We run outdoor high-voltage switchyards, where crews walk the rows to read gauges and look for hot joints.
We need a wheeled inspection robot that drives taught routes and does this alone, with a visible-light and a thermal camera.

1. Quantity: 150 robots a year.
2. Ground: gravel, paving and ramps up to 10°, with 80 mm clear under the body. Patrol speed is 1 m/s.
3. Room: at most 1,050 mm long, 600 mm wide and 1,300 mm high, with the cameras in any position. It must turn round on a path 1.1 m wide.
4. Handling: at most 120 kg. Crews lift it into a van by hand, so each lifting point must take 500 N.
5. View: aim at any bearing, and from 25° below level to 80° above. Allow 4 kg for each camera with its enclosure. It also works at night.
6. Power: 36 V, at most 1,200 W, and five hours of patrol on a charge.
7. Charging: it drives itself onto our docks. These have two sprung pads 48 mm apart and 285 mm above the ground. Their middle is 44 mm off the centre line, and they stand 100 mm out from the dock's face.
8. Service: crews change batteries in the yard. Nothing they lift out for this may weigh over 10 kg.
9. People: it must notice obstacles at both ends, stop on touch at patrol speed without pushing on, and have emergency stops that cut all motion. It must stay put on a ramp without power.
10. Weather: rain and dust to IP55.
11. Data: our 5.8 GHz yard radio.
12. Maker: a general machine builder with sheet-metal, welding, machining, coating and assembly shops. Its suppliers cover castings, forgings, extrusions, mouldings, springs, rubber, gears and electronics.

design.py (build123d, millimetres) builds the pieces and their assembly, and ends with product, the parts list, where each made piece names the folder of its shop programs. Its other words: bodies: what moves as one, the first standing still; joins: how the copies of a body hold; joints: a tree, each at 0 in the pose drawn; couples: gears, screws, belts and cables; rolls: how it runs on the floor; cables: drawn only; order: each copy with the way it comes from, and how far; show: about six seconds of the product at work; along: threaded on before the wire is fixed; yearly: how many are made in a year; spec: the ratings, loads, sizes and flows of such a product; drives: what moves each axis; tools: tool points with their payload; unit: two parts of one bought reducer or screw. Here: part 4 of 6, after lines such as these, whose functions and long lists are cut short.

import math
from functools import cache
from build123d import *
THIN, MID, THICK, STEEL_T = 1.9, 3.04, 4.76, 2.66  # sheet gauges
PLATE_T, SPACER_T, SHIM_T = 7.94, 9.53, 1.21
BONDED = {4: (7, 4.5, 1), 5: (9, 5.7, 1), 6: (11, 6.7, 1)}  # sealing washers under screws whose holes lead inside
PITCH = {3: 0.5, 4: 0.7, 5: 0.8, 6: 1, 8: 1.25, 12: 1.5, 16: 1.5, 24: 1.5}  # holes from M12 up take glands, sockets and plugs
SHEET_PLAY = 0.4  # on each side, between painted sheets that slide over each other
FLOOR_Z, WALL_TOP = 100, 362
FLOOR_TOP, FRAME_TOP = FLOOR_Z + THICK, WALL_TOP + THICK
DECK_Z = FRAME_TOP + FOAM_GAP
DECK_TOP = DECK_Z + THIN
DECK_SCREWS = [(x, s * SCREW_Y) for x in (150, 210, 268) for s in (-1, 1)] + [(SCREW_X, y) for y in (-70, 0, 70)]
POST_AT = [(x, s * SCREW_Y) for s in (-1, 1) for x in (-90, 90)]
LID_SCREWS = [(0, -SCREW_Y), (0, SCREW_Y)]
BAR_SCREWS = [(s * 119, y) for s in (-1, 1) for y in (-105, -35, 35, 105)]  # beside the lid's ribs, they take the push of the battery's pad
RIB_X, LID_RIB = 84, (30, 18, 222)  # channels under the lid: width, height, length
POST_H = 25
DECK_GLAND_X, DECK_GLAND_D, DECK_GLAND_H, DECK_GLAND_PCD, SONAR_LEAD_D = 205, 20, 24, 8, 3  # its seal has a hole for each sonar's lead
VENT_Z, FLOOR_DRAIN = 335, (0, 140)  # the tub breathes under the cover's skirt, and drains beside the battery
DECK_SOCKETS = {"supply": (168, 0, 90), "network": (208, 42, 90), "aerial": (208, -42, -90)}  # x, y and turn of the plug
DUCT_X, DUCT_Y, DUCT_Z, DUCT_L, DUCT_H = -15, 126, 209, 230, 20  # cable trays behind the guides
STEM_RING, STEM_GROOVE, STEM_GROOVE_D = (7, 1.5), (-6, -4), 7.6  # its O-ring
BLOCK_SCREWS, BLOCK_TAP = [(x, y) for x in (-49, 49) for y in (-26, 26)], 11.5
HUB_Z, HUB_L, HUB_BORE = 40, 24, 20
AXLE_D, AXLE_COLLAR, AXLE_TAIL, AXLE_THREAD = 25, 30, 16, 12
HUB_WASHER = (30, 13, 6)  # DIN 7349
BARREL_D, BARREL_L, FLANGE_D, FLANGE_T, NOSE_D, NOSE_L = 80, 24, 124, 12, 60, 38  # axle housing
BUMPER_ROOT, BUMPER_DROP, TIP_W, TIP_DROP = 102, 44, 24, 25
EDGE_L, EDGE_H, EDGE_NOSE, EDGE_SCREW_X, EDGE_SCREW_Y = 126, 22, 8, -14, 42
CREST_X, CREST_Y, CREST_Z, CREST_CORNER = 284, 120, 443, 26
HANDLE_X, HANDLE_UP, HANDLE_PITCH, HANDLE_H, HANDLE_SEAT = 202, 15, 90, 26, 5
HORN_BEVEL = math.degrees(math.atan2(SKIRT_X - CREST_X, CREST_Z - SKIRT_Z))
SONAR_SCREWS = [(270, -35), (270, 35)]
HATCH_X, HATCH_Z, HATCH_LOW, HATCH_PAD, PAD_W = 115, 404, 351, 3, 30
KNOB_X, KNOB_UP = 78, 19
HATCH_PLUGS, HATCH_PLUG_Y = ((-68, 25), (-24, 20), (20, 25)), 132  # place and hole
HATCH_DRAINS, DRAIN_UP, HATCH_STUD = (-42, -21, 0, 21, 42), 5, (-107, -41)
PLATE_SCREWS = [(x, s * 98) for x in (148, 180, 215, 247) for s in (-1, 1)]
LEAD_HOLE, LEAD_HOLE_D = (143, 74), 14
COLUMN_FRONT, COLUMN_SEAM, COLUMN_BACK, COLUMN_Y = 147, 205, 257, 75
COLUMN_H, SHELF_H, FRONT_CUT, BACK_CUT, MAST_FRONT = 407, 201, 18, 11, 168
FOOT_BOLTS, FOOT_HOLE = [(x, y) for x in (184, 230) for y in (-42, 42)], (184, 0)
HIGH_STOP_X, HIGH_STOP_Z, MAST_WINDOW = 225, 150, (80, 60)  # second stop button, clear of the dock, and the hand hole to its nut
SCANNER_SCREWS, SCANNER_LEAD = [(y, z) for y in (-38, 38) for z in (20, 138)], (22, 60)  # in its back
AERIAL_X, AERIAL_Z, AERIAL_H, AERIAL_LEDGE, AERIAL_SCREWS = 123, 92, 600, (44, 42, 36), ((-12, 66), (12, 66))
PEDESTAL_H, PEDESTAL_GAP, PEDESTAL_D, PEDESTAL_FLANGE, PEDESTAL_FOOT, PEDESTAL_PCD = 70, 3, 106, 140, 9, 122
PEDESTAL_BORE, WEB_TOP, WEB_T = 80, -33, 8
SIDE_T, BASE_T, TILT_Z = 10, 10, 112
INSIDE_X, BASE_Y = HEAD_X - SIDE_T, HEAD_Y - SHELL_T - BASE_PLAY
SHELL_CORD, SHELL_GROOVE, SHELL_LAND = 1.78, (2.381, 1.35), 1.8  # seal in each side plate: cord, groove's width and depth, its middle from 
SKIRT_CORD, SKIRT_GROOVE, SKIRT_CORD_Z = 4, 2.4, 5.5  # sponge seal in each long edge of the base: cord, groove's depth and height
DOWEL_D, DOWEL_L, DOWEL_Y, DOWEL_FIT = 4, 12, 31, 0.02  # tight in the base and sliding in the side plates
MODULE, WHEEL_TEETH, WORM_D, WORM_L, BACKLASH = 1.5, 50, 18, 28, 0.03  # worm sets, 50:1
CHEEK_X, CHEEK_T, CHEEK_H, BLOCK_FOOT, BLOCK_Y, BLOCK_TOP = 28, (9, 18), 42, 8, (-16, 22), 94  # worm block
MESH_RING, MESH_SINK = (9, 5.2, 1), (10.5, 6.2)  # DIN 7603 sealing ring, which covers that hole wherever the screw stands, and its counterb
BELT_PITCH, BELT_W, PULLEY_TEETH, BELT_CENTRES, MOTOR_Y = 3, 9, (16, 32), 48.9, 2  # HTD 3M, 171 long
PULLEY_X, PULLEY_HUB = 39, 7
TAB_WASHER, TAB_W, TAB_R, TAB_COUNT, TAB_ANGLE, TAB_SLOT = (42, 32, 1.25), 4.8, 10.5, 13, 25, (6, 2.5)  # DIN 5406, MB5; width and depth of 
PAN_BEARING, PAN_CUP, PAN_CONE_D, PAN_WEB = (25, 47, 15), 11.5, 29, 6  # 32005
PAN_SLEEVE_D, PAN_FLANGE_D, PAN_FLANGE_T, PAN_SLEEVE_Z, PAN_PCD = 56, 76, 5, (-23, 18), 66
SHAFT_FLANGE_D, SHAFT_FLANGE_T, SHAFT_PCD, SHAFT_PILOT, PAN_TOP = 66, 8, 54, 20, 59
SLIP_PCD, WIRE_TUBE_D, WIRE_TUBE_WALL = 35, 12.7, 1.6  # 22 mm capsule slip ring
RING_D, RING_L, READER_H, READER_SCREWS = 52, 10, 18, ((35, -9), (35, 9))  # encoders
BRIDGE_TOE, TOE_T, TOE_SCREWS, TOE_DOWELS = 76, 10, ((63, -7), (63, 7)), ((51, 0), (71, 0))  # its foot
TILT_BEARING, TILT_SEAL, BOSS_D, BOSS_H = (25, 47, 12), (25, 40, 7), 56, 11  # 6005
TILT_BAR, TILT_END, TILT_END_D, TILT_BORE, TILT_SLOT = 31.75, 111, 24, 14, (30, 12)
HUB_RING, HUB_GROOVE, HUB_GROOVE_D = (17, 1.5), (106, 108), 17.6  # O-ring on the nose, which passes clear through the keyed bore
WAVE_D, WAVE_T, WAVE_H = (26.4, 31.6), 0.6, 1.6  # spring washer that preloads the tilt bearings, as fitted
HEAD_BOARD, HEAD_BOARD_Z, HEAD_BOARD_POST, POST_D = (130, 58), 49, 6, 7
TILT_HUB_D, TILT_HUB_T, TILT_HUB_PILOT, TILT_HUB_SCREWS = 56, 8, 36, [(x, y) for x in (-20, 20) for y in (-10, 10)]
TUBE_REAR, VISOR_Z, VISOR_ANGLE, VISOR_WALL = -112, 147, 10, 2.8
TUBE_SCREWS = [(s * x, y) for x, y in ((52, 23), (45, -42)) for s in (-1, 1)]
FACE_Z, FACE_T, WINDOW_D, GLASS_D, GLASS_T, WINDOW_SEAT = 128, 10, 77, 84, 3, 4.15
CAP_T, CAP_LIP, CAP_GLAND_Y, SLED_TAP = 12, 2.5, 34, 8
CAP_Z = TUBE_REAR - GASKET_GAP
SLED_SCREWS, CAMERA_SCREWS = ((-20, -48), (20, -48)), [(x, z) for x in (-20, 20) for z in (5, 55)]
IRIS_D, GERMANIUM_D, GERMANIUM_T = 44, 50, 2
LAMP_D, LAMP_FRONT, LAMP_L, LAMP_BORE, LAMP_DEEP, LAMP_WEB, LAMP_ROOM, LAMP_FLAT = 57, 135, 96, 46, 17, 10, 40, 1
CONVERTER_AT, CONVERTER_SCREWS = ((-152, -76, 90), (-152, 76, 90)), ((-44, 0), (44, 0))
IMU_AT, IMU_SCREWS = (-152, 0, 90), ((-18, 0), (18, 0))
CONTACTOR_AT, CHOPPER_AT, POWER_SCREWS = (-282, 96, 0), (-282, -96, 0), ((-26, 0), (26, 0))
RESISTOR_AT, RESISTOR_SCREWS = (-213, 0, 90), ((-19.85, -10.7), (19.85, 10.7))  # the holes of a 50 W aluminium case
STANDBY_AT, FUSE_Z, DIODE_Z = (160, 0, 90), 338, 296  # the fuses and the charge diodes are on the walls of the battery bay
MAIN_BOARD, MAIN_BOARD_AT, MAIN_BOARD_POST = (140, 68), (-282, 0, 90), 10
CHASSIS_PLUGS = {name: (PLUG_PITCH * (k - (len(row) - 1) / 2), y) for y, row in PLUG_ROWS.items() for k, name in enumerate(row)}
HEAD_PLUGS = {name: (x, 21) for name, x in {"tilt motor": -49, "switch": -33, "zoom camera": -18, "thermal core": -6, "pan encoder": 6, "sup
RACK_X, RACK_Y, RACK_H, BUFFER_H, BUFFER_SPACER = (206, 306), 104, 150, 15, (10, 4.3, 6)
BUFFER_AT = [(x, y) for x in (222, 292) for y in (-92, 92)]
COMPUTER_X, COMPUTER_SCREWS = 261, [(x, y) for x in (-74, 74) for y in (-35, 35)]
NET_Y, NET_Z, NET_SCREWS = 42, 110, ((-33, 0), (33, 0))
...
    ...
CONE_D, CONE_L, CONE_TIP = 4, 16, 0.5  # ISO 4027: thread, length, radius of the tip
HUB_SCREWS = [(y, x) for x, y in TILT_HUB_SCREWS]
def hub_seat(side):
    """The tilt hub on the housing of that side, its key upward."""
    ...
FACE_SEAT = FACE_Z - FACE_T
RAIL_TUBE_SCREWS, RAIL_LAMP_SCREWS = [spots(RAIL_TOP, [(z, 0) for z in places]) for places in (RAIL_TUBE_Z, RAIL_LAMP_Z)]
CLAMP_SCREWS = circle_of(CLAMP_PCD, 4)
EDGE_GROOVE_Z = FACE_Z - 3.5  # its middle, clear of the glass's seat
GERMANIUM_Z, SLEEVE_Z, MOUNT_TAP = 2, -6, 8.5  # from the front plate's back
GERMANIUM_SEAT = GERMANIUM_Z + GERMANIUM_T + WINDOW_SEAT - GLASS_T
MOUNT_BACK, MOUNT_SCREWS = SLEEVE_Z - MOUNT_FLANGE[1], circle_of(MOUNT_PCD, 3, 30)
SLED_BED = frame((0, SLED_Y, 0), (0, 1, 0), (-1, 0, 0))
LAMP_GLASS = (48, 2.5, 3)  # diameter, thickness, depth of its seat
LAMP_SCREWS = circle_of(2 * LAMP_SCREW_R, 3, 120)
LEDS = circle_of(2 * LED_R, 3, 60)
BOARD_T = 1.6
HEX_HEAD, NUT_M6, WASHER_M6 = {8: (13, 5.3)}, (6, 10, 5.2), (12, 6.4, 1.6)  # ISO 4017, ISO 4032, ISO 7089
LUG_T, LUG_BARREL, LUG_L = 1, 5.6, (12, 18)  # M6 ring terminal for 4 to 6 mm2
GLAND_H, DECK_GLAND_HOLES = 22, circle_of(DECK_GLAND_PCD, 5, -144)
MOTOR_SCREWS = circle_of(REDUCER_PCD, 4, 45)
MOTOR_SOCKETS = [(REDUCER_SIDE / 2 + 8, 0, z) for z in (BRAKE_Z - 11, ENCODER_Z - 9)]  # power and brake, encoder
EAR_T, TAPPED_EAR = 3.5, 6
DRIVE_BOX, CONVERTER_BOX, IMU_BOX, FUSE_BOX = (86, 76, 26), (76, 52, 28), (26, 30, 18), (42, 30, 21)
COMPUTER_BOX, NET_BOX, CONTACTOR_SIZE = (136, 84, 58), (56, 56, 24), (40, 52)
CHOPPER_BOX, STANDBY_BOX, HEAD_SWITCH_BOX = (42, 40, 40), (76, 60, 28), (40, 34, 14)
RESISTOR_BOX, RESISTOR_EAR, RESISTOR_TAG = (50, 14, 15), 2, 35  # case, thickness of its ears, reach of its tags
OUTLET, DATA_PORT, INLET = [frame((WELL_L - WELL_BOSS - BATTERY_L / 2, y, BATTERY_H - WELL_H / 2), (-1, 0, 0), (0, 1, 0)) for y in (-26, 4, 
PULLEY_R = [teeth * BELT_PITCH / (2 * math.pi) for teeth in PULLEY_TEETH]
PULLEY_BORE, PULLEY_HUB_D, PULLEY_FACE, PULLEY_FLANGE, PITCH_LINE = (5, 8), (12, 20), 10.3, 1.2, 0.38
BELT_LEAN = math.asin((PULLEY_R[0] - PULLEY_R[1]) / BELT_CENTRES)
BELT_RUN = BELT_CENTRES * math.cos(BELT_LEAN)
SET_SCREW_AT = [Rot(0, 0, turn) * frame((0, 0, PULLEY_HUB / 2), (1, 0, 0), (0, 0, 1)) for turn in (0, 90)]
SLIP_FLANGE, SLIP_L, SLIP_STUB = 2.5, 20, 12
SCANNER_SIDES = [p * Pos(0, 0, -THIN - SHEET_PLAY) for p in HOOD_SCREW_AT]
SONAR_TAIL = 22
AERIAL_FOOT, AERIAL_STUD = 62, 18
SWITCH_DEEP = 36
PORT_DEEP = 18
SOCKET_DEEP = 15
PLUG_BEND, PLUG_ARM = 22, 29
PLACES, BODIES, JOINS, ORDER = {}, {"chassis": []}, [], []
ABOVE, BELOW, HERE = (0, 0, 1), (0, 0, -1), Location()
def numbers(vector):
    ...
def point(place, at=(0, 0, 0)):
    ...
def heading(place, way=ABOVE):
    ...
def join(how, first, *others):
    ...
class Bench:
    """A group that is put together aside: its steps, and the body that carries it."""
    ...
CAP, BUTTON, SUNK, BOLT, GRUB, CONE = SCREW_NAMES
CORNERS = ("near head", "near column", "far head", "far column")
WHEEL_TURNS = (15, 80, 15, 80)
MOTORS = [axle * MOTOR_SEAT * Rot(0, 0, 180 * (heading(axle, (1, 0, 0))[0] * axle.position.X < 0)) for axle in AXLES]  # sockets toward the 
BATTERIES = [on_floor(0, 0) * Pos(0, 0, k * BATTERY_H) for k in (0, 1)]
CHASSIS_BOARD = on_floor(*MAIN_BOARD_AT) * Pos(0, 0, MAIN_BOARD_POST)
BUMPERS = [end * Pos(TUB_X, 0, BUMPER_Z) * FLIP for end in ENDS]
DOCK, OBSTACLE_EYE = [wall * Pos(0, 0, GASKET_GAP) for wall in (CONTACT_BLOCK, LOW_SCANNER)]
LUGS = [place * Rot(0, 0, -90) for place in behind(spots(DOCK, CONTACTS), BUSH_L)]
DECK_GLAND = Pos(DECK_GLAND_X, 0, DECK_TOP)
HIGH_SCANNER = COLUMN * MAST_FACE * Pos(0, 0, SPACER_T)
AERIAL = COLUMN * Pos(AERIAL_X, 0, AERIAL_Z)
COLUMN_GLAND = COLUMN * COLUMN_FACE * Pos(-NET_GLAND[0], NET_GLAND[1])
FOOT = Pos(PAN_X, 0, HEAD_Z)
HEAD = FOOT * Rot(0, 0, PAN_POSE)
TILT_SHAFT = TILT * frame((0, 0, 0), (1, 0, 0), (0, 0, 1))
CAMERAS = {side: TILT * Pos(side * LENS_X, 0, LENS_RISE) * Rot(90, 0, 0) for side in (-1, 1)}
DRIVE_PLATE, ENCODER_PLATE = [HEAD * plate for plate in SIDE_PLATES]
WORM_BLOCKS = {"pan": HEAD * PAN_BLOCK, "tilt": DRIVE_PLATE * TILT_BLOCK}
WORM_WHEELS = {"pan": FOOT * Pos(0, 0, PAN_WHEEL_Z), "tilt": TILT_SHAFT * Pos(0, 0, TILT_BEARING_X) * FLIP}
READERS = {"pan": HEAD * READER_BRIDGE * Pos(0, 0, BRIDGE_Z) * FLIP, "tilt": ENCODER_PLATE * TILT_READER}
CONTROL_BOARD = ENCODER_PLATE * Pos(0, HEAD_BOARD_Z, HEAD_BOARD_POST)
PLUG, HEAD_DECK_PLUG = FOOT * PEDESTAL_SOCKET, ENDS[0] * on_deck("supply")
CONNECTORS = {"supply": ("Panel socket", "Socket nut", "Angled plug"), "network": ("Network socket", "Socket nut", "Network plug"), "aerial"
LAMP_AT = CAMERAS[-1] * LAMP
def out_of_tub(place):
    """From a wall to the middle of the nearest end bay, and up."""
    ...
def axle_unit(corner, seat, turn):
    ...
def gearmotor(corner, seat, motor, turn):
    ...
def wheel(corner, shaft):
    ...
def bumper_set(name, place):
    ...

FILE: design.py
def computer_set():
    bench, units = Bench("computer set"), [RACK * unit for unit in NET_UNITS]
    rack = bench.put("Computer rack", RACK)
    bench.clinch(4, behind([RACK * p for p in RACK_NUTS], MID), rack)
    bench.put("Computer", RACK * COMPUTER, 150)
    bench.screws(CAP, 4, 8, spots(RACK * COMPUTER, COMPUTER_SCREWS, 3))
    for name, unit in zip(("Radio bridge", "Network switch"), units):
        bench.put(name, unit, 100)
        bench.screws(CAP, 4, 8, spots(unit, NET_SCREWS, 3))
    return bench


def deck_set(name, end, sockets):
    bench = Bench(f"{name} deck")
    deck = bench.put(bench.name.capitalize(), end * Pos(0, 0, DECK_TOP))
    bench.clinch(4, behind(spots(end, SONAR_SCREWS, DECK_Z), 0), deck)
    bench.put("Deck gland", end * DECK_GLAND, 10)
    bench.several("Deck gland nut", behind([end * DECK_GLAND], THIN), 10)
    for kind in sockets:
        bench.put(CONNECTORS[kind][0], end * on_deck(kind), 20)
        bench.several(CONNECTORS[kind][1], behind([end * on_deck(kind)], THIN), 20)
    bench.put("Sonar bracket", end, 50)
    bench.screws(BUTTON, 4, 8, spots(end, SONAR_SCREWS, DECK_TOP + THIN))
    bench.several("Sonar", [end * p for p in sonar_places()], 40)
    bench.several("Sonar nut", behind([end * p for p in sonar_places()], THIN), SONAR_TAIL - 1)
    return bench


def tower(name, end):
    bench = Bench(f"{name} tower")
    bridge = bench.put("Tower bridge", end)
    bench.put("Tower bulkhead", end, 20, (-1, 0, 0), weld=bridge)
    bench.clinch(5, behind(spots(end, PLATE_SCREWS, CREST_Z), MID), bridge)
    return bench


def cover_set(name, end):
    bench = Bench(f"{name} cover")
    cover = bench.put("End cover", end)
    for window in sonar_windows():
        bench.put("Sonar horn", end * window * Pos(0, 0, -MID) * Rot(HORN_BEVEL, 0, 0), 20, BELOW, weld=cover)
    feet = [p for handle in HANDLES for p in spots(end * handle, HANDLE_FEET)]
    bench.clinch(5, behind(feet, MID), cover)
    bench.several("Bow handle", [end * handle for handle in HANDLES], 20)
    bench.screws(CAP, 5, 12, [p * Pos(0, 0, HANDLE_SEAT) for p in feet])
    return bench


def column():
    bench, post, cover, scanner = Bench("column"), Bench("mast set"), Bench("column front"), HIGH_SCANNER
    foot = bench.put("Column foot", COLUMN)
    bench.clinch(6, spots(COLUMN, FOOT_BOLTS, THICK), foot)
    mast = post.put("Mast", COLUMN, weld=foot)
    post.clinch(4, behind([COLUMN * p for p in COLUMN_SCREWS], THIN + SHEET_PLAY + MID), mast)
    bench.take(post, HERE, 50)
    back = bench.put("Column back", COLUMN, 60, (1, 0, 0), weld=foot)
    bench.put("Column shelf", COLUMN * Pos(0, 0, SHELF_H), 60, (1, 0, 0), weld=[back, mast])
    plate = bench.put("Column plate", COLUMN, 20, BELOW)
    bushes = {foot: COLUMN * Pos(*FOOT_HOLE, THICK), mast: behind([COLUMN * MAST_FACE * Pos(*SCANNER_LEAD)], MID)[0], plate: COLUMN * Pos(LEAD_HOLE[0], -LEAD_HOLE[1])}
    for wall, place in bushes.items():
        bench.put("Lead bush", place, 13, press=wall)
    bench.screws(CAP, 6, 16, behind(spots(COLUMN, FOOT_BOLTS), PLATE_T))
    bench.unit(("Stop button body", "Stop button head"), COLUMN * HIGH_STOP, 45)
    bench.several("Switch nut", behind([COLUMN * HIGH_STOP], THIN), COLUMN_Y, then=[[-80, 0, 0]])
    hood = Bench("hood")
    hood.put("Hood roof", scanner, 0)
    hood.put("Scanner hood", scanner, 130, weld="Hood roof-1")
    bench.put("Scanner spacer", COLUMN * MAST_FACE, 60)
    bench.unit(("Navigation scanner optics", "Navigation scanner body"), scanner, 60)
    bench.screws(CAP, 5, 20, behind(spots(COLUMN * MAST_FACE, SCANNER_SCREWS), MID))
    bench.take(hood, scanner, 130)
    bench.screws(BUTTON, 4, 6, [scanner * p for p in HOOD_SCREW_AT])
    shell = cover.put("Column cover", COLUMN)
    cover.put("Column cap", COLUMN * Pos(0, 0, COLUMN_H), 10, weld=shell)
    cover.clinch(4, behind(spots(COLUMN * COLUMN_FACE, AERIAL_SCREWS), THIN), shell)
    cover.put("Aerial bracket", COLUMN, 20, (-1, 0, 0))
    cover.screws(BUTTON, 4, 10, spots(COLUMN * COLUMN_FACE, AERIAL_SCREWS, THICK))
    cover.put("Cable gland", COLUMN_GLAND, 30)
    cover.several("Gland nut", behind([COLUMN_GLAND], THIN), 10)
    join("glue", *cover.unit(("Aerial foot", "Aerial rod"), AERIAL, 30))  # bonded as sold
    cover.several("Aerial nut", behind([AERIAL], THICK), AERIAL_STUD)
    bench.take(cover, HERE, 70, (-1, 0, 0))
    bench.screws(BUTTON, 4, 8, [COLUMN * p for p in COLUMN_SCREWS])
    return bench


def worm_drive(axis):
    bench, carrier, worm, rotor = Bench(f"{axis} drive", "head"), WORM_BLOCKS[axis], f"{axis} worm", f"{axis} rotor"
    mesh = (WORM_WHEELS[axis].inverse() * carrier * WORM_AXIS).position
    spindle, mouth = Bench(f"{axis} worm set", worm), carrier * THRUST_MOUTH
    shaft = spindle.put("Worm", carrier * WORM_AXIS * Rot(0, 0, -WHEEL_TEETH * math.degrees(math.atan2(mesh.Y, mesh.X))))
    for turn in (HERE, FLIP):
        _, inner = spindle.unit({"Worm bearing outer ring": "head", "Worm bearing inner ring": None}, carrier * WORM_AXIS * turn * Pos(0, 0, CHEEK_X), 30)
        join("press", shaft, inner)
    bench.put("Worm block", carrier)
    bench.take(spindle, mouth, 105)
    bench.put("Thrust plug", mouth * Pos(0, 0, WORM_SEAT - CHEEK_BACK), 15)
    bench.put("Thrust nut", mouth, 10)
    run = WORM_AXIS.position - MOTOR_AXIS.position
    belt = carrier * frame((PULLEY_X, *tuple(MOTOR_AXIS.position)[1:]), (1, 0, 0), (0, run.Y, run.Z))
    top = 90 - math.degrees(BELT_LEAN)
    pulleys = (belt * Rot(0, 0, top + math.degrees(BELT_PITCH / 2 / PULLEY_R[0])), belt * Pos(BELT_CENTRES, 0) * Rot(0, 0, top + math.degrees((BELT_RUN - BELT_PITCH / 2) / PULLEY_R[1])))
    motor = carrier * MOTOR_AXIS
    bench.step([bench.copy("Stepper case", motor, None), bench.copy("Stepper shaft", pulleys[0] * Pos(0, 0, CHEEK_X - PULLEY_X), rotor)], motor, 30, BELOW)
    bench.screws(BUTTON, 3, 12, spots(motor, STEPPER_SCREWS, CHEEK_T[0]))
    belted = Bench(f"{axis} belt set", "head")  # the belt does not pass the flanges, so both pulleys slide on with it
    belted.put("Motor pulley", pulleys[0], on=rotor)
    belted.put("Timing belt", belt * Pos(0, 0, PULLEY_HUB + PULLEY_FLANGE + PULLEY_FACE / 2), 15)
    belted.put("Worm pulley", pulleys[1], 25, on=worm)
    bench.take(belted, belt, 25)
    for place, body, tips in zip(pulleys, (rotor, worm), ((2, 2.5), (3.99, 3.99))):
        bench.screws(GRUB, 3, 4, [place * hole * Pos(0, 0, tip + 4) for hole, tip in zip(SET_SCREW_AT, tips)], body)
    return bench


def mesh_screws(bench, places):
    seats = [place * Pos(0, 0, -MESH_SINK[1]) for place in places]
    bench.several("Sealing ring", seats, 10)
    bench.screws(CAP, 5, 12, [seat * Pos(0, 0, MESH_RING[2]) for seat in seats])


def reader(bench, axis):
    bench.put("Encoder reader", READERS[axis], 20)
    bench.screws(CAP, 3, 20, spots(READERS[axis], READER_SCREWS, READER_H - 3.2))


def side_set(name, plate):
    bench, axis = Bench(f"{name} side", "head"), plate * Pos(0, TILT_Z)
    wall = bench.put(f"{name.capitalize()} plate", plate)
    bench.put("Tilt seal", axis * Pos(0, 0, 0.5 - SIDE_T), 10, BELOW, press=wall)
    outer, _ = bench.unit({"Tilt bearing outer ring": None, "Tilt bearing inner ring": "cameras"}, axis * Pos(0, 0, BOSS_H - TILT_BEARING[2]), 15)
    join("press", wall, outer)
    bench.put("Shell seal", plate * Pos(0, 0, -SHELL_GROOVE[1] / 2), 15)
    return bench


def camera_housing(kind, side):
    bench, front, at = Bench(f"{kind} housing", "cameras"), Bench(f"{kind} window", "cameras"), CAMERAS[side]
    seat, hub = at * Pos(0, 0, FACE_SEAT), at * hub_seat(side)
    front.put("Front plate", at)
    front.put("Plate O-ring", at * Pos(0, 0, EDGE_GROOVE_Z), 8)
    front.put("Window O-ring", seat * Pos(0, 0, (GLASS_T + WINDOW_SEAT) / 2), 10, BELOW)
    if side < 0:
        front.put("Camera window", seat, 10, BELOW)
    else:
        front.put("Isolating ring", seat, 20, BELOW)
        front.put("Germanium O-ring", seat * Pos(0, 0, (GERMANIUM_Z + GERMANIUM_T + GERMANIUM_SEAT) / 2), 15, BELOW)
        front.put("Germanium window", seat * Pos(0, 0, GERMANIUM_Z), 15, BELOW)
        mount = front.put("Heater mount", seat, 15, BELOW)
        front.screws(BUTTON, 3, 10, behind(spots(seat, MOUNT_SCREWS, MOUNT_BACK), 0))
        front.put("Band heater", seat * Pos(0, 0, MOUNT_BACK - 10), 15, BELOW, glue=mount)
    front.put("Window clamp", seat, 25, BELOW)
    front.screws(BUTTON, 3, 6, behind(spots(seat, CLAMP_SCREWS), THIN))
    bench.put(f"{kind.capitalize()} tube", at)
    bench.put("Tilt hub", hub, 20, BELOW)
    bench.screws(SUNK, 4, 16, behind(spots(hub, HUB_SCREWS), TILT_HUB_T))
    bench.take(front, at, 70)
    bench.sealed(BUTTON, 4, 20, spots(at, TUBE_SCREWS, FACE_Z))
    return bench


def camera_insert(kind, side):
    bench, at = Bench(f"{kind} insert", "cameras"), CAMERAS[side]
    cap = at * Pos(0, 0, CAP_Z)
    bench.put("Rear cap", cap)
    bench.put("Camera sled", at, 20)
    bench.screws(BUTTON, 4, 10, spots(cap, SLED_SCREWS, MID))
    bench.put("Zoom camera" if side < 0 else "Thermal core", at, 20, (0, 1, 0))
    bench.screws(BUTTON, 4, 10, behind(spots(at * SLED_BED, CAMERA_SCREWS), MID))
    bench.several("Cable gland" if side < 0 else "Pressure vent", behind([cap * Pos(0, CAP_GLAND_Y)], CAP_T), 12)
    return bench


def lamp():
    bench, floor = Bench("lamp", "cameras"), LAMP_AT * Pos(0, 0, -LAMP_DEEP)
    body = bench.put("Lamp body", LAMP_AT)
    board = bench.put("Lamp board", floor, 20)
    bench.screws(BUTTON, 3, 8, spots(floor, LAMP_SCREWS, BOARD_T))
    join("glue", board, *bench.several("Reflector", spots(floor, LEDS, BOARD_T), 20))
    bench.put("Lamp glass", LAMP_AT * Pos(0, 0, -LAMP_GLASS[2]), 10, glue=body)
    bench.put("Lamp cap", LAMP_AT * Pos(0, 0, -LAMP_L), 12, BELOW, glue=body)
    bench.several("Cable gland", behind([LAMP_AT], LAMP_L + 4), 12)
    bench.put("Lamp rail", CAMERAS[-1], 10, (0, -1, 0))
    bench.screws(SUNK, 4, 12, behind([CAMERAS[-1] * p for p in RAIL_LAMP_SCREWS], THICK))
    return bench


def head():
    bench, bracket, wheel = Bench("pan-tilt head", "head"), Bench("pan reader", "head"), WORM_WHEELS["pan"]
    rings = {"Pan bearing cup": None, "Pan bearing cone": "chassis"}
    base = bench.put("Head base", HEAD)
    bench.several("Dowel", [p for plate in (DRIVE_PLATE, ENCODER_PLATE) for p in behind(spots(plate, DOWELS, DOWEL_L / 2), 0)], 10, press=base)
    bench.several("Dowel", spots(HEAD * READER_BRIDGE, TOE_DOWELS, BASE_T - DOWEL_L / 2), 10, press=base)
    for s in (-1, 1):
        bench.put("Skirt seal", HEAD * frame((0, s * (BASE_Y - SKIRT_GROOVE + SKIRT_CORD / 2), SKIRT_CORD_Z), (1, 0, 0), (0, s, 0)), 10, (1, 0, 0), glue=base)
    bushing = bench.put("Pan sleeve", HEAD, 25, BELOW)
    bench.screws(BUTTON, 4, 12, behind(spots(HEAD, circle_of(PAN_PCD, 4)), PAN_FLANGE_T))
    lower = bench.unit(rings, HEAD * FLIP, 30)
    bench.put("Pan seal", HEAD * Pos(0, 0, PAN_SLEEVE_Z[0]), 10, BELOW, press=bushing)
    shaft = bench.put("Pan shaft", FOOT, 90, BELOW, "chassis")
    bench.put("Pan spacer", FOOT, 65, on="chassis")
    upper = bench.unit(rings, HEAD * Pos(0, 0, PAN_WEB), 55)
    join("press", bushing, lower[0], upper[0])
    bench.put("Key 8x16", FOOT * PAN_KEY[0], 10, on="chassis", press=shaft)
    bench.put("Worm wheel", wheel, 40, on="chassis")
    bench.put("Encoder ring", wheel * Pos(0, 0, WHEEL_L), 25, on="chassis", glue=shaft)  # with retaining compound
    bench.put("Tab washer", FOOT * Pos(0, 0, PAN_NUT_Z), 15, on="chassis")
    bench.put("Shaft lock nut", FOOT * Pos(0, 0, PAN_NUT_Z + TAB_WASHER[2]), 10, on="chassis")
    bench.take(worm_drive("pan"), HEAD, 60, (0, 1, 0))
    mesh_screws(bench, [HEAD * p for p in MESH_SCREWS["pan"]])
    stay = bracket.put("Reader bracket", HEAD * READER_BRIDGE)
    reader(bracket, "pan")
    bench.take(bracket, HEAD, 60)
    bench.screws(CAP, 4, 20, spots(HEAD * READER_BRIDGE, TOE_SCREWS, BASE_T + TOE_T))
    bench.put("Pedestal", FOOT, 40, BELOW, "chassis")
    bench.screws(CAP, 5, 16, behind(spots(FOOT, circle_of(SHAFT_PCD, 4, 45), WEB_TOP), WEB_T), "chassis")
    _, rotor = bench.unit({"Slip ring stator": "chassis", "Slip ring rotor": None}, FOOT * Pos(0, 0, WEB_LOW), 45, BELOW)
    bench.screws(BUTTON, 4, 8, behind(spots(FOOT, circle_of(SLIP_PCD, 3), WEB_LOW), SLIP_FLANGE), "chassis")
    bench.put("Wire tube", HEAD, 110, glue=[stay, rotor])  # with silicone, which gives to the slip ring's run-out and is cut to change it
    bench.put("Panel socket", PLUG, 20, on="chassis")
    bench.put("Angled plug", PLUG, 12, on="chassis")
    drive, encoder, spindle = side_set("drive", DRIVE_PLATE), side_set("encoder", ENCODER_PLATE), Bench("tilt spindle", "cameras")
    shaft = spindle.put("Tilt shaft", TILT_SHAFT)  # a push fit in its bearings, so that a side plate comes off by hand
    spindle.put("Key 8x16", TILT_SHAFT * TILT_KEYS[0][0], 10, press=shaft)
    spindle.put("Worm wheel", WORM_WHEELS["tilt"], 70, BELOW)
    spindle.put("Encoder ring", TILT_SHAFT * Pos(0, 0, WAVE_H - TILT_BEARING_X), 65, BELOW, glue=shaft)
    drive.take(spindle, DRIVE_PLATE, 50)
    drive.take(worm_drive("tilt"), WORM_BLOCKS["tilt"], 70, (0, 1, 0))
    mesh_screws(drive, [DRIVE_PLATE * p for p in MESH_SCREWS["tilt"]])
    reader(encoder, "tilt")
    encoder.put("Head board", CONTROL_BOARD, 20)
    encoder.screws(BUTTON, 3, 8, spots(ENCODER_PLATE, HEAD_BOARD_HOLES, HEAD_BOARD_POST + BOARD_T))
    encoder.put("Camera network switch", ENCODER_PLATE * HEAD_SWITCH, 20)
    encoder.screws(CAP, 4, 8, spots(ENCODER_PLATE * HEAD_SWITCH, POWER_SCREWS, 3))
    bench.take(drive, DRIVE_PLATE, 0, [(0, 0, -DOWEL_HOLE), (0, 160, 0)])
    bench.screws(SUNK, 4, 20, behind(spots(DRIVE_PLATE, BASE_EDGE), SIDE_T))
    bench.put("Wave washer", TILT_SHAFT * Pos(0, 0, -TILT_BEARING_X), 55, BELOW, "cameras")
    bench.take(encoder, ENCODER_PLATE, 70, BELOW)
    bench.put("Head shell", HEAD, 0, [(-2, 0, 0), (0, 0, 200)])  # it comes down clear of both seals
    bench.hold_aside(encoder, heading(HEAD, (-4, 0, 0)))
    bench.screws(SUNK, 4, 20, behind(spots(ENCODER_PLATE, BASE_EDGE), SIDE_T))
    bench.screws(SUNK, 4, 20, [p for side in (DRIVE_PLATE, ENCODER_PLATE) for p in behind(spots(side, PORTS), SIDE_T)])
    bench.sealed(BUTTON, 4, 8, [HEAD * GREASE_HOLE])
    plate = bench.put("Head plate", ENDS[0] * COLUMN, 20, BELOW, "chassis")
    bench.put("Lead bush", COLUMN * Pos(-LEAD_HOLE[0], LEAD_HOLE[1]), 13, on="chassis", press=plate)
    for x, y in circle_of(PEDESTAL_PCD, 4, 45):
        bench.several("Nut M6", [FOOT * Pos(x, y, PEDESTAL_FOOT - PEDESTAL_H)], 6, "chassis", then=[numbers((2 * x, 2 * y, 0))])
    bench.screws(CAP, 6, 25, behind(spots(FOOT, circle_of(PEDESTAL_PCD, 4, 45), -PEDESTAL_H), PLATE_T), "chassis")
    return bench, shaft


def hatch_set():
    bench = Bench("hatch set")
    lid = bench.put("Hatch")
    for x, d in HATCH_PLUGS:
        bench.put(f"Hole plug {d}", Pos(x, HATCH_PLUG_Y, HATCH_Z), 12, snap=lid)
    stud = [Pos(*HATCH_STUD, HATCH_Z)]
    bench.clinch(5, behind(stud, THIN), lid)
    bench.screws(BUTTON, 5, 12, stud)
    return bench

def robot():
    bench, rack = Bench("robot"), computer_set()
    floor = bench.put("Tub floor")
    walls = []
    for name, end in (("Head", -1), ("Column", 1)):
        half = Bench(f"{name.lower()} wall")
        walls.append(half.put(f"{name} tub wall", weld=[floor, *walls]))
        half.clinch(5, behind(on_wall(end, sum(BRIDGE_SCREWS, [])), THICK), walls[-1])
        half.clinch(6, behind(on_wall(end, sum(HOUSING_HOLES, [])), THICK), walls[-1])
        half.several("Blind nut M6", behind(BUMPER_HOLES[end], THICK), 5, press=walls[-1])
        bench.take(half, HERE, 20)
    for turn in ENDS:
        bench.put("Cable tray", Pos(DUCT_X, 0, DUCT_Z) * turn, 160, weld=walls)
    guides = bench.several("Battery guide", battery_guides(), 260)
    join("weld", floor, *guides)
    bench.put("Top frame", Pos(0, 0, WALL_TOP), 20, weld=walls + guides)
    for corner, seat, turn, holes in zip(CORNERS, AXLES, WHEEL_TURNS, HOUSING_HOLES):
        bench.take(axle_unit(corner, seat, turn), seat, 60)
        bench.sealed(CAP, 6, 25, [hole * Pos(0, 0, FLANGE_T) for hole in holes])
    for name, unit, screws in WALL_UNITS:
        bench.several(name, [unit], 5, then=out_of_tub(unit) if name == "Servo drive" else [heading(unit, (0, 0, 35)), [0, 0, 100]])
        bench.several("Black seal M4", behind(spots(unit, screws), THICK), 5)
        bench.several("Black screw M4x12", behind(spots(unit, screws), THICK + BONDED[4][2]), 14)
    for name, end, place in zip(("Head", "Column"), (-1, 1), BUMPERS):
        bench.take(bumper_set(name, place), place, 40, (1, 0, 0))
        bench.screws(CAP, 6, 14, [place * p for p in BUMPER_SCREWS], then=[heading(place, (140, 0, 0))])
        for edge in safety_edges(end):
            bench.unit(("Safety edge rail", "Safety edge rubber"), place * edge, 30)
        bench.screws(BUTTON, 4, 8, [place * p for edge in safety_edges(end) for p in behind(spots(edge, EDGE_SCREWS), STEEL_T)] + [place * p for p in tip_screws(end)])
    bench.several("Cable gland", EDGE_GLANDS, 12)
    bench.put("Pressure vent", TUB_VENT, 12)
    bench.several("Drain plug", behind([on_floor(*FLOOR_DRAIN)], THICK), 12)
    bench.put("Scanner gasket", LOW_SCANNER, 10)
    bench.unit(("Obstacle scanner optics", "Obstacle scanner body"), OBSTACLE_EYE, 60)
    bench.screws(CAP, 5, 12, behind(spots(LOW_SCANNER, SCANNER_SCREWS), THICK), then=out_of_tub(LOW_SCANNER))
    bench.put("Block gasket", CONTACT_BLOCK, 10)
    bench.put("Contact block", DOCK, 30)
    bench.screws(CAP, 4, 16, behind(spots(CONTACT_BLOCK, BLOCK_SCREWS), THICK), then=out_of_tub(CONTACT_BLOCK))
    for k, stem in enumerate(spots(DOCK, CONTACTS)):
        pole = Bench(f"dock pole {k + 1}")
        pole.put("Contact post", stem)
        pole.put("Post O-ring", stem * Pos(0, 0, sum(STEM_GROOVE) / 2), 32, BELOW)
        pole.put("Dock contact", stem * STEM_FACE * Pos(0, 0, THICK), 10)
        pole.screws(SUNK, 5, 16, [stem * STEM_FACE * Pos(0, 0, THICK)])
        bench.take(pole, stem, 60)
    for name, depth in (("Ring terminal", 0), ("Washer M6", LUG_T), ("Nut M6", LUG_T + WASHER_M6[2])):
        bench.several(name, [lug * Pos(0, 0, depth) for lug in LUGS], 15, then=out_of_tub(DOCK))
    for name, (at, screws) in FLOOR_UNITS.items():
        bench.several(name, [on_floor(*at)], 40, then=out_of_tub(on_floor(*at)))
        bench.screws(CAP, 4, 8, spots(on_floor(*at), screws, EAR_T))
    bench.put("Precharge resistor", on_floor(*RESISTOR_AT), 280)
    bench.screws(BUTTON, 3, 6, spots(on_floor(*RESISTOR_AT), RESISTOR_SCREWS, RESISTOR_EAR))
    bench.several("Board standoff", spots(on_floor(*MAIN_BOARD_AT), corners_of(MAIN_BOARD, 6)), 10)
    bench.put("Chassis board", CHASSIS_BOARD, 0, [(0, 0, 20), (0, -30, 0), (0, 0, 250)])
    bench.screws(BUTTON, 3, 6, spots(CHASSIS_BOARD, corners_of(MAIN_BOARD, 6), BOARD_T))
    for corner, seat, motor, turn in zip(CORNERS, AXLES, MOTORS, WHEEL_TURNS):
        aside = heading(seat.inverse(), (10 * (seat.position.X > 0), 0, 0))
        bench.take(gearmotor(corner, seat, motor, turn), seat, 0, [Vector(0, 0, -30), *([aside] if any(aside) else []), (0, 240, 0)])
        bench.sealed(CAP, 5, 45, spots(seat, MOTOR_SCREWS, FLANGE_T))
    bench.several("Buffer spacer", [on_floor(*at) for at in BUFFER_AT], 280)
    for at in BUFFER_AT:
        bench.unit(("Buffer stud", "Buffer rubber", "Buffer bush"), on_floor(*at) * Pos(0, 0, BUFFER_SPACER[2]), 280)
    bench.take(rack, HERE, 0, [(0, 0, 5), (0, 0, 260)])
    bench.screws(CAP, 4, 6, spots(RACK, BUFFER_AT, MID))
    bench.unit(("Stop button body", "Stop button head"), STOP_BUTTON, 45)
    join("press", *bench.unit(("Key switch body", "Key switch barrel"), KEY_SWITCH, 45))
    bench.several("Switch nut", behind([STOP_BUTTON, KEY_SWITCH], THICK), SWITCH_DEEP - 3)
    bench.put("Network socket", SERVICE_SOCKET, 20)
    bench.unit(("Charge socket", "Charge socket flap"), CHARGE_PORT, 25)  # its flap is drawn shut, and the seals that come with panel parts are left out
    bench.several("Charge socket nut", behind([CHARGE_PORT], THICK), PORT_DEEP, then=[[0, 40, 0], [0, 0, 110]])
    for corner, seat, turn in zip(CORNERS, AXLES, WHEEL_TURNS):
        shaft, body = seat * Rot(0, 0, turn), f"{corner} wheel"
        bench.take(wheel(corner, shaft), seat, 80)
        bench.put("Hub washer", shaft * Pos(0, 0, HUB_Z + HUB_L), 25, on=body)
        bench.put("Castle nut", shaft * Pos(0, 0, HUB_Z + HUB_L + HUB_WASHER[2]), 25, on=body)
        bench.put("Spring pin", shaft * PIN_HOLE * Pos(0, 0, -AXLE_THREAD / 2), 22, on=body, press=f"Axle-{CORNERS.index(corner) + 1}")
    bench.put("Deck gasket", Pos(0, 0, FRAME_TOP), 20)
    bench.several("Gasket spacer", spots(HERE, FRAME_SCREWS, FRAME_TOP), 10)
    for name, end, legs, sockets in zip(("head", "column"), ENDS, (BRIDGE_SCREWS[:2], BRIDGE_SCREWS[2:]), (["supply"], DECK_SOCKETS)):
        bench.take(deck_set(name, end, sockets), HERE, 30)
        bench.screws(BUTTON, 4, 8, spots(end, DECK_SCREWS, DECK_TOP))
        bench.take(tower(name, end), HERE, 100)
        for first, second in legs:
            bench.put("Tower shim", Pos((second.position - first.position) / 2) * first, 0, [(0, -25, 0), (0, 0, 6)])
        bench.screws(BUTTON, 5, 12, [p * Pos(0, 0, SHIM_T + MID) for p in sum(legs, [])])
        bench.take(cover_set(name, end), HERE, 100)
        bench.screws(BUTTON, 3, 6, [end * p for p in COVER_SCREW_AT])
        for kind in sockets:  # each plug comes wired with the head or the column, through the tower's window
            bench.put(CONNECTORS[kind][2], end * on_deck(kind), 0, [(0, 0, 20), (-18, 0, 0), (0, 0, 70)])
    for module in BATTERIES:
        bench.put("Battery", module, round(DECK_TOP - module.position.Z))
    lid = Bench("battery cover")
    sheet = lid.put("Battery lid", Pos(0, 0, DECK_TOP))
    for s in (-1, 1):
        rib = lid.put("Lid rib", Pos(s * RIB_X, 0, DECK_Z) * FLIP, 20, weld=sheet)
        lid.put("Battery pad", Pos(s * RIB_X, 0, DECK_Z - LID_RIB[1]), 30, BELOW, glue=rib)
    bench.take(lid, HERE, 120)
    bench.screws(BUTTON, 4, 8, spots(HERE, LID_SCREWS, DECK_TOP))
    bench.sealed(BUTTON, 4, 10, spots(HERE, BAR_SCREWS, DECK_TOP))
    bench.several("Sill standoff", spots(HERE, POST_AT, DECK_TOP), 12)
    for end, slope in zip(ENDS[::-1], SLOPES):
        ledge = Bench(f"sill {len(PLACES.get('Hatch sill', [])) + 1}")
        sill = ledge.put("Hatch sill", end)
        ledge.clinch(6, behind(spots(slope, KNOBS), THIN), sill)
        ledge.put("Hatch strip", slope * Pos(0, KNOB_UP), 10, glue=sill)
        bench.take(ledge, HERE, 100)
        bench.screws(BUTTON, 4, 8, spots(end, POST_AT[:2], DECK_TOP + POST_H + THIN))
    bench.take(hatch_set(), HERE, 100)
    for knob in [p for slope in SLOPES for p in spots(slope, KNOBS, HATCH_LIFT)]:
        bench.unit(("Star knob", "Star knob stud"), knob, 20)
    bench.take(column(), HERE, 30)
    pan_tilt, shaft = head()
    bench.take(pan_tilt, HERE, 30)
    bench.screws(SUNK, 5, 16, [p for end in ENDS for p in spots(end * COLUMN, PLATE_SCREWS)])
    for kind, side, (key, _, _) in zip(("zoom", "thermal"), (-1, 1), TILT_KEYS[1:]):
        at, hub = CAMERAS[side], CAMERAS[side] * hub_seat(side)
        bench.put("Key 6x14", TILT_SHAFT * key, 10, on="cameras", press=shaft)
        bench.put("Hub O-ring", hub * Pos(0, 0, sum(HUB_GROOVE) / 2 - TILT_HUB_X), 8, on="cameras")
        bench.take(camera_housing(kind, side), hub, 30)  # over the lead, which is then drawn out at the open rear and plugged into the camera
        for place in beside_key(TILT_END_D - CONE_D + 2 * (CONE_TIP + CONE_L), -TILT_HUB_T / 2):
            bench.screws(CONE, CONE_D, CONE_L, [hub * place], "cameras", [heading(hub * place, (0, 0, 90))])
        bench.put("Cap gasket", at * Pos(0, 0, TUBE_REAR), 10, BELOW, "cameras")
        bench.take(camera_insert(kind, side), at, 230, BELOW)
        bench.screws(CAP, 4, 20, behind(spots(at, TUBE_SCREWS, CAP_Z), CAP_T - 4.2), "cameras")
    bench.take(lamp(), CAMERAS[-1], 20, (0, 1, 0))
    bench.screws(BUTTON, 4, 12, [CAMERAS[-1] * p for p in RAIL_TUBE_SCREWS], "cameras")
    return bench


ORDER += robot().steps


# ---------------------------------------------------------------- The product

SHEET, ALLOY, EXTRUDED = "aluminium 5052-H32", "aluminium 6061-T6", "aluminium 6063-T6"
STEEL, STAINLESS, BRASS, ACETAL, EPDM = "steel C45", "stainless steel 303", "brass C360", "acetal (POM)", "rubber EPDM"
BLACK, BLUE, WHITE, GREY = "#1b1b1d paint", "#1f5aa6 paint", "#d9dbd6 paint", "#c3c7c4 paint"
A2 = ("stainless steel 304", "stainless steel")  # the screws
BARE, PLASTIC, RUBBER = "aluminium", "black plastic", "black rubber"
GEARBOX = "right-angle planetary gearbox 45:1, 60 mm flange, hollow output 16, 35 N m, 56 N m peak"
SERVO = "servo motor, 60 mm flange, 36 V 250 W, 3000 rpm, 0.8 N m, with 24 V spring brake of 0.7 N m and 2500 line encoder"
STEPPER = "NEMA 17 stepper motor, 42 x 60, D shaft 5, 0.65 N m, 2 A"
TAPER_BEARING = "taper roller bearing 32005, 25 x 47 x 15"
SLIP_RING = "capsule slip ring 22 mm, 12 ways of 2 A, for 100 Mbit network"
NAVIGATION_SCANNER = "outdoor laser scanner, 270 degrees, 50 m, 24 V 10 W"
OBSTACLE_SCANNER = "outdoor laser scanner, 270 degrees, 20 m, 24 V 10 W"
SAFETY_EDGE = "safety edge on its rail, 126 long, normally closed, 24 V 1 A"
ROD_AERIAL = "glass-fibre rod aerial 5.8 GHz, 12 dBi, N socket"
STOP_SWITCH = "emergency stop switch for a 22 mm hole, latching mushroom, 2 NC, 24 V 2 A"
MAIN_SWITCH = "panel key switch 22 mm, 3 positions (run, off, push), 2 poles, maintained, 10 A"
CHARGE_SOCKET = "charging socket M36, 2 poles, 60 V 20 A, with flap"
STAR_KNOB = "star knob 34, six lobes, M6x16 stud"
BUFFER = "rubber buffer mount 15 x 15 M4, stud 10 mm and tapped hole"


def made(folder, material, finish, **words):
    return {"folder": folder, "material": material, "finish": finish, **words}


def bought(name, material=None, finish=None, grams=None, **words):
    return {"bought": name, **{k: v for k, v in {"material": material, "finish": finish, "grams": grams}.items() if v}, **words}


def thread(d, place, length, male=False, pitch=None):
    return {"male": male, "d": d, "pitch": pitch or PITCH[d], "from": point(place), "to": point(place, (0, 0, -length))}


def tapped(d, places, depth):
    return [thread(d, place, depth) for place in places]


def tapped_ears(screws):
    return tapped(4, spots(HERE, screws, TAPPED_EAR), TAPPED_EAR)


def pulley_threads(which):
    return tapped(3, [hole * Pos(0, 0, PULLEY_HUB_D[which] / 2) for hole in SET_SCREW_AT], (PULLEY_HUB_D[which] - PULLEY_BORE[which]) / 2)


def hinge(name, on, place, way=ABOVE, moves=None, **words):
    return {"name": name, "type": "hinge", "on": on, "moves": moves or name, "at": point(place), "axis": heading(place, way), **words}


SCANNER_THREADS = tapped(5, behind(spots(HERE, SCANNER_SCREWS), 0), 9) + tapped(4, SCANNER_SIDES[1::2], 6)
CAMERA_THREADS = tapped(4, behind(spots(SLED_BED, CAMERA_SCREWS), 0), 8)
SOCKET_THREADS, PLUG_THREADS = [thread(16, HERE, SOCKET_DEEP, True), thread(12, Pos(0, 0, 4), 9, pitch=1)], [thread(12, Pos(0, 0, 4), 8.5, True, 1)]
WHEEL_RATIO, TILT_RANGE = 45, (-30, 90)
NUMBERED = list(enumerate(CORNERS, 1))

# Supply rails
#   36 V, 40 A  outlets of both modules > 40 A fuse > contactor > four servo drives (10 A each, 20 A peak), one 4 mm2 pair down each side;
#               the chopper holds this bus under 48 V
#   36 V, 20 A  dock contacts and charging socket > an ideal diode each > 25 A fuse > the modules' own switched charge inputs; no current
#               passes outward, so the plates are dead unless docked, and the socket unless a charger is plugged in
#   36 V, 10 A  outlets > 10 A fuse > key switch > both converters, which limit their own output, and the chassis board's supply plug
#   36 V, 1 A   precharge: that plug > 1 A fuse > solid-state relay > 47 ohm, 50 W resistor > the drives' bus, at the chopper's terminals.
#               The contactor closes when the bus is within 1.5 V of the pack, after about 0.7 s; the controller gives up after 3 s
#   24 V, 8 A   converter > chassis board, with a self-resetting fuse for each of head, steppers, scanners, sonars, drive logic, brakes
#               and stop loop
#   24 V, 1.2 A standby battery > chassis board > brakes, only with the key at push, which also cuts the converters
#   12 V, 8 A   converter > computer > network switch, radio bridge and the sonars of the column end
#   12 V, 2 A   head board > both cameras, their switch and the lamp;  5 V on each board for its logic, the encoders and the inertial unit
# Loads and inputs
#   wheel motor, brake, encoder   a power and brake lead and an encoder lead to their servo drive; from the chassis board come its 24 V, CAN,
#                                 safe torque off, two limit inputs and the brake's own supply. A brake gives 35 N m at the wheel
#   stop buttons                  the tub's and the column's in series, the latter by way of the deck's supply plug. One line feeds safe torque
#                                 off, the other the contactor's coil and the relays of precharge, brakes and steppers: all six motors lose
#                                 their supply, the brakes close and the worms hold, while computer, cameras and radio stay on. The
#                                 contactor's mirror contact tells of a weld
#   battery gauges                a CAN lead from each module to the chassis board and on to the computer: counted charge, current, cell
#                                 voltages, temperature and cut-outs. The charging current proves that the dock has made contact
#   safety edges                  the three of each bumper in series to one limit input of every drive and to the controller: the drives
#                                 stop and refuse that direction, and can back away. Their 8 mm of travel stop the robot from 0.2 m/s, to
#                                 which it is held while it docks, is off its taught route or has anything in a scanner's or sonar's near field
#   pan and tilt stepper (2 A)    a microstepping driver each on the head board; together 1.9 A, 2.6 A peak, on two pins and two ways
#   pan and tilt encoder          SSI over RS-422, a line driver and receiver each on the head board
#   cameras, lamp, window heater  head board, a lead to each housing through the tilt shaft; lamp and heater are switched there, and each
#                                 camera has its own network pairs to the switch in the head
#   head board                    chassis board > deck plug > pedestal plug > slip ring > wire tube (24 V, 24 V twice for the steppers,
#                                 RS-485 for its orders, and the switch's uplink)
#   scanners                      24 V from the chassis board; network to the switch, the low one's and the head's by way of the trunk
#   computer                      CAN (drives, batteries, inertial unit) and RS-485 (head, sonars) by a lead of its own to the chassis board; no fan
# The ties that hold the cables to their trays are left out
CABLES = []
SHEATH, POWER, NETWORK = "black rubber", "orange rubber", "#1fa3b8 rubber"


def cable(d, finish, *corners, body="chassis"):
    """Straight runs with round corners; a corner on another body is given with that body."""
    bodies, at = zip(*[(c[0], Vector(c[1])) if isinstance(c[0], str) else (body, Vector(*c)) for c in corners])
    ways = [(b - a).normalized() for a, b in zip(at, at[1:])]
    through = [(bodies[0], at[0], ways[0])]
    for k in range(1, len(ways)):
        reach = 3.3 * d * math.tan(math.radians(ways[k - 1].get_angle(ways[k])) / 2)
        through += [(bodies[k], at[k] - ways[k - 1] * reach, ways[k - 1]), (bodies[k], at[k] + ways[k] * reach, ways[k])]
    through.append((bodies[-1], at[-1], ways[-1]))
    CABLES.append({"d": d, "finish": finish, "through": [[name, numbers(p), numbers(way)] for name, p, way in through]})


def socket(place, at=(0, 0, 0), lead=20, way=ABOVE):
    """Where a cable starts, and its first corner."""
    return [point(place, at), point(place * Pos(*at), Vector(way) * lead)]


def chassis_plug(name, lead=30):
    return socket(CHASSIS_BOARD, (*CHASSIS_PLUGS[name], BOARD_T), lead)


def head_plug(name, lead=20):
    return socket(CONTROL_BOARD, (*HEAD_PLUGS[name], BOARD_T), lead)


def on_top(at, box, x=0, y=0, lead=35):
    return socket(on_floor(*at), (x, y, box[2]), lead)


def drive_plug(k, face, rise, lead=26):
    """On the face toward the tub's end (1) or its middle (-1)."""
    out = face * math.copysign(1, AXLES[k].position.X * heading(SERVO_DRIVES[k], (1, 0, 0))[0])
    return socket(SERVO_DRIVES[k], (out * (DRIVE_BOX[0] / 2 + 5), -rise, 14), lead, (out, 0, 0))


def duct(side, column, row, start=-250, end=235):
    """A run along the tub's side, between the axle housings and the servo drives."""
    return [(x, side * (132 + 8 * column), 215 + 8 * row) for x in (start, end)]


def fuse_plug(k, face, rise, to_x):
    """On a fuse or the diodes (2), on the face toward the head end (-1) or the column end (1), and on along the wall."""
    _, y, z = point((*FUSES, CHARGE_DIODES)[k], (0, -rise, 12))
    return [(x, y, z) for x in (face * FUSE_BOX[0] / 2, to_x)]


def plug_arm(place, lead):
    return socket(place, (PLUG_ARM, 0, PLUG_BEND), lead, (1, 0, 0))


def power_wiring():
    stud, contactor = (0, 0, CONTACTOR_SIZE[1] + 8), on_floor(*CONTACTOR_AT)
    computer, key = RACK * COMPUTER * Pos(0, 0, COMPUTER_BOX[2]), KEY_SWITCH * Pos(0, 0, -SWITCH_DEEP) * FLIP
    for module, rise, lead in zip(BATTERIES, (0, 10), (108, 122)):
        cable(7, POWER, *socket(module * OUTLET, lead=lead), *fuse_plug(0, -1, rise, -50 - lead)[::-1])
        cable(5, POWER, *socket(module * INLET, lead=lead), *fuse_plug(1, -1, rise, -50 - lead)[::-1])
    plugs = [socket(CHASSIS_BOARD * Pos(*CHASSIS_PLUGS["batteries"]), (x, 0, BOARD_T), lead) for x, lead in ((2, 82), (-2, 90))]
    cable(4, SHEATH, *socket(BATTERIES[0] * DATA_PORT, lead=90), *plugs[0][::-1])
    cable(4, SHEATH, *socket(BATTERIES[1] * DATA_PORT, lead=71), (-118, 4, 206), *plugs[1][::-1])
    tags = [socket(on_floor(*RESISTOR_AT), (s * RESISTOR_TAG, 0, RESISTOR_BOX[2] / 2), 30, (s, 0, 0)) for s in (-1, 1)]
    cable(3, POWER, *tags[0], (-253, -88, 114), (-253, -88, 170), *on_top(CHOPPER_AT, CHOPPER_BOX, 0, 0, 25)[::-1])
    cable(2, POWER, *tags[1], (-253, 78, 114), (-253, 70, 160), *socket(CHASSIS_BOARD * Pos(*CHASSIS_PLUGS["contactor"]), (-3, 0, BOARD_T), 44)[::-1])
    cable(8, POWER, *fuse_plug(0, -1, -10, -142), (-142, -6, 245), (-262, -6, 245), *socket(contactor * Pos(0, -10), stud, 80)[::-1])
    cable(7, POWER, *socket(contactor * Pos(-2, 10), stud, 70), *drive_plug(0, 1, -18)[::-1])
    cable(7, POWER, *socket(contactor * Pos(2, 12), stud, 40), *drive_plug(2, 1, -18, 36)[::-1])
    cable(5, POWER, *on_top(CHOPPER_AT, CHOPPER_BOX, -12, 0, 40), *drive_plug(0, 1, -11, 18)[::-1])
    cable(5, SHEATH, *fuse_plug(0, 1, -5, 245), *socket(key, (0, 4, 0), 26)[::-1])
    cable(5, SHEATH, *socket(key, (0, -4, 0), 26), *duct(-1, 1, 0, -150, 240)[::-1], *on_top(CONVERTER_AT[0], CONVERTER_BOX, -26)[::-1])
    cable(5, SHEATH, *on_top(CONVERTER_AT[0], CONVERTER_BOX, 26, -14, 24), *on_top(CONVERTER_AT[1], CONVERTER_BOX, -26, -14, 24)[::-1])
    cable(5, SHEATH, *on_top(CONVERTER_AT[0], CONVERTER_BOX, 26, 7), (-160, -12, 168), *chassis_plug("supply", 52)[::-1])
    cable(5, SHEATH, *on_top(CONVERTER_AT[1], CONVERTER_BOX, 26), *duct(1, 1, 0, -150, 250), *socket(computer, (58, 4, 0), 34)[::-1])
    for lug, rise in zip(LUGS, (-2, -9)):
        over_drive = [fuse_plug(1, 1, rise, x)[1] for x in (265, 95)]
        cable(3.5, POWER, *socket(lug, (LUG_L[0] + 2, 0, LUG_BARREL / 2), 39 + rise, (1, 0, 0)), *over_drive, *fuse_plug(2, 1, rise, 45)[::-1])
    cable(6, POWER, *socket(CHARGE_PORT, (-18, 0, -14), 86, (-1, 0, 0)), *fuse_plug(2, -1, 0, -130)[::-1])
    cable(6, POWER, point(CHARGE_DIODES, (0, -FUSE_BOX[1] / 2, 12)), point(FUSES[1], (0, FUSE_BOX[1] / 2, 12)))
    for k, motor in enumerate(MOTORS):
        for d, finish, rise, at in zip((7, 5), (POWER, SHEATH), (5, 17), MOTOR_SOCKETS):
            cable(d, finish, *drive_plug(k, 1, rise), *socket(motor, at, 36, (1, 0, 0))[::-1])
    for k, name in ((0, "near drives"), (2, "far drives")):
        cable(5, SHEATH, *chassis_plug(name, 90), *drive_plug(k, 1, -5, 20)[::-1])
        for d, finish, rise in ((7, POWER, -18), (5, SHEATH, -9)):
            cable(d, finish, drive_plug(k, -1, rise)[0], drive_plug(k + 1, -1, rise)[0])
    cable(4, SHEATH, *chassis_plug("release", 45), *duct(-1, 0, 0, -258, 122), (122, -8, 190), *on_top(STANDBY_AT, STANDBY_BOX, -8, 10, 30)[::-1])
    cable(3, SHEATH, *on_top(STANDBY_AT, STANDBY_BOX, -14, -20, 158), (225, -14, 290), *socket(key, (5, 0, 0), 45)[::-1])


def stop_loop():
    cable(4, SHEATH, *chassis_plug("contactor"), *socket(on_floor(*CONTACTOR_AT), (0, -CONTACTOR_SIZE[0] / 2, 40), 16, (0, -1, 0))[::-1])
    cable(4, SHEATH, *chassis_plug("stop button", 55), *duct(-1, 2, 1, -268, 262), *socket(STOP_BUTTON, (0, 0, -SWITCH_DEEP), 26, BELOW)[::-1])
    inside = ([*chassis_plug("head edges", 62), (-316, 100, 175), (-262, 122, 178), (-266, 124, 150)], [*chassis_plug("column edges", 100), *duct(1, 2, 1, -272, 268)])
    for end, bumper_at, gland, run in zip((-1, 1), BUMPERS, EDGE_GLANDS, inside):
        rails = sorted([bumper_at * edge for edge in safety_edges(end)], key=lambda rail: -rail.position.Y)
        backs = [[socket(rail, (-TIP_W, -end * s * 25, EDGE_H / 2), 14, (-1, 0, 0)) for s in (1, -1)] for rail in rails]
        cable(3, SHEATH, *run, point(gland, (0, 0, -22)), point(gland, (0, 0, GLAND_H + 10)), *backs[0][0][::-1])
        for first, second in zip(backs, backs[1:]):
            cable(3, SHEATH, *first[1], *second[0][::-1])


def sensor_wiring():
    computer, (radio, switch) = RACK * COMPUTER * Pos(0, 0, COMPUTER_BOX[2]), [RACK * unit for unit in NET_UNITS]
    top, face = (0, NET_BOX[1] / 2, NET_BOX[2] / 2), Pos(0, 0, NET_BOX[2])
    cable(3, SHEATH, *socket(on_floor(*IMU_AT), (0, IMU_BOX[1] / 2, 9), 20, (0, 1, 0)), (-225, 4, 146), *chassis_plug("inertial unit")[::-1])
    cable(5, SHEATH, *socket(OBSTACLE_EYE, (*SCANNER_LEAD, 0), 28, BELOW), *chassis_plug("low scanner", 60)[::-1])
    cable(7, NETWORK, *chassis_plug("trunk", 106), *duct(1, 0, 1, -256, 280), *socket(switch * face, (14, 0, 0), 47)[::-1])
    cable(5, SHEATH, *chassis_plug("computer", 100), *duct(-1, 0, 1, -272, 250), *socket(computer, (-58, 8, 0), 30)[::-1])
    cable(5, NETWORK, *socket(switch * face, (-2, -14, 0), 26), socket(computer, (40, 2, 0))[0])
    cable(5, NETWORK, *socket(switch * face, (-18, -4, 0), 22), *socket(radio * face, (18, -4, 0), 22)[::-1])
    for unit, x in ((radio, -16), (switch, 16)):  # their 12 V
        cable(3, SHEATH, *socket(unit * face, (x, -16, 0), 40), point(computer, (math.copysign(NET_Y + 16, x), -12, 0)))
    cable(4, NETWORK, *socket(SERVICE_SOCKET, (0, 0, -SOCKET_DEEP), 40, BELOW), *socket(switch * face, (-16, 16, 0), 38)[::-1])
    cable(4, NETWORK, *socket(on_deck("network"), (0, 0, -SOCKET_DEEP), 25, BELOW), *socket(switch, top, 30, (0, 1, 0))[::-1])
    cable(5, SHEATH, *socket(on_deck("aerial"), (0, 0, -AERIAL_STUD), 25, BELOW), *socket(radio, top, 30, (0, 1, 0))[::-1])
    cable(5, SHEATH, *socket(on_deck("supply"), (0, 0, -SOCKET_DEEP), 90, BELOW), (122, 0, 245), *duct(1, 1, 2, -282, 122)[::-1], *chassis_plug("high scanner", 112)[::-1])
    cable(6, SHEATH, *socket(HEAD_DECK_PLUG, (0, 0, -SOCKET_DEEP), 70, BELOW), *chassis_plug("head", 150)[::-1])
    for end, s in zip(ENDS, (-1, 1)):
        for k, sonar in enumerate(sorted(sonar_places(), key=lambda place: place.position.Y)):
            down = [point(end * DECK_GLAND, (*DECK_GLAND_HOLES[k], z)) for z in (DECK_GLAND_H + (19, 14, 17)[min(k, 4 - k)], -40)]  # each lead climbs to the gland, so that water runs away from it
            plug = socket(computer, (4 * (k - 2), 0, 0), 120) if s > 0 else socket(CHASSIS_BOARD * Pos(*CHASSIS_PLUGS["sonars"]), (2 * (2 - k), 0, BOARD_T), 170)
            cable(3, SHEATH, *socket(end * sonar, (0, 0, -SONAR_TAIL), 18, BELOW), *down, *plug[::-1])


def tower_wiring():
    """Each lead lies in a loop inside its tower, and ends in a plug on the deck."""
    x, y = LEAD_HOLE
    scanner = [socket(HIGH_SCANNER, (SCANNER_LEAD[0] + s * 3, SCANNER_LEAD[1], 0), 31, BELOW) for s in (-1, 1)]
    cable(4, NETWORK, *scanner[0], point(COLUMN_GLAND, (0, 0, -30)), point(COLUMN_GLAND, (0, 0, GLAND_H + 15)), (118, -62, 486), (x + 3, -y, 478), (x + 3, -y, 426),
          (235, -y, 426), (150, 105, 426), *plug_arm(on_deck("network"), 34)[::-1])
    supply = [(*FOOT_HOLE, 520), (*FOOT_HOLE, 416), (195, -60, 412), (158, -60, 412), (140, 75, 405), *plug_arm(on_deck("supply"), 46)[::-1]]
    stop = [*socket(COLUMN * HIGH_STOP, (0, 0, -SWITCH_DEEP), 30, BELOW), point(COLUMN, (FOOT_HOLE[0] + 4, 0, HIGH_STOP_Z))]
    for start, s in ((scanner[1], -1), (stop, 1)):  # side by side into one plug
        cable(4, SHEATH, *start, *[(u + 2.1 * s, v, w + 2.1 * s) for u, v, w in supply])
    cable(5, SHEATH, *socket(AERIAL, (0, 0, -AERIAL_STUD), 30, BELOW), (x - 3, -y, 468), (x - 3, -y, 418), (x - 5, 20, 418), (x, 20, 380), (x, -110, 380),
          *plug_arm(on_deck("aerial"), 39)[::-1])
    cable(6, SHEATH, *plug_arm(PLUG, y - PLUG_ARM), (-x, y, 418), (-232, y, 418), (-232, -90, 418), *plug_arm(HEAD_DECK_PLUG, 61)[::-1])
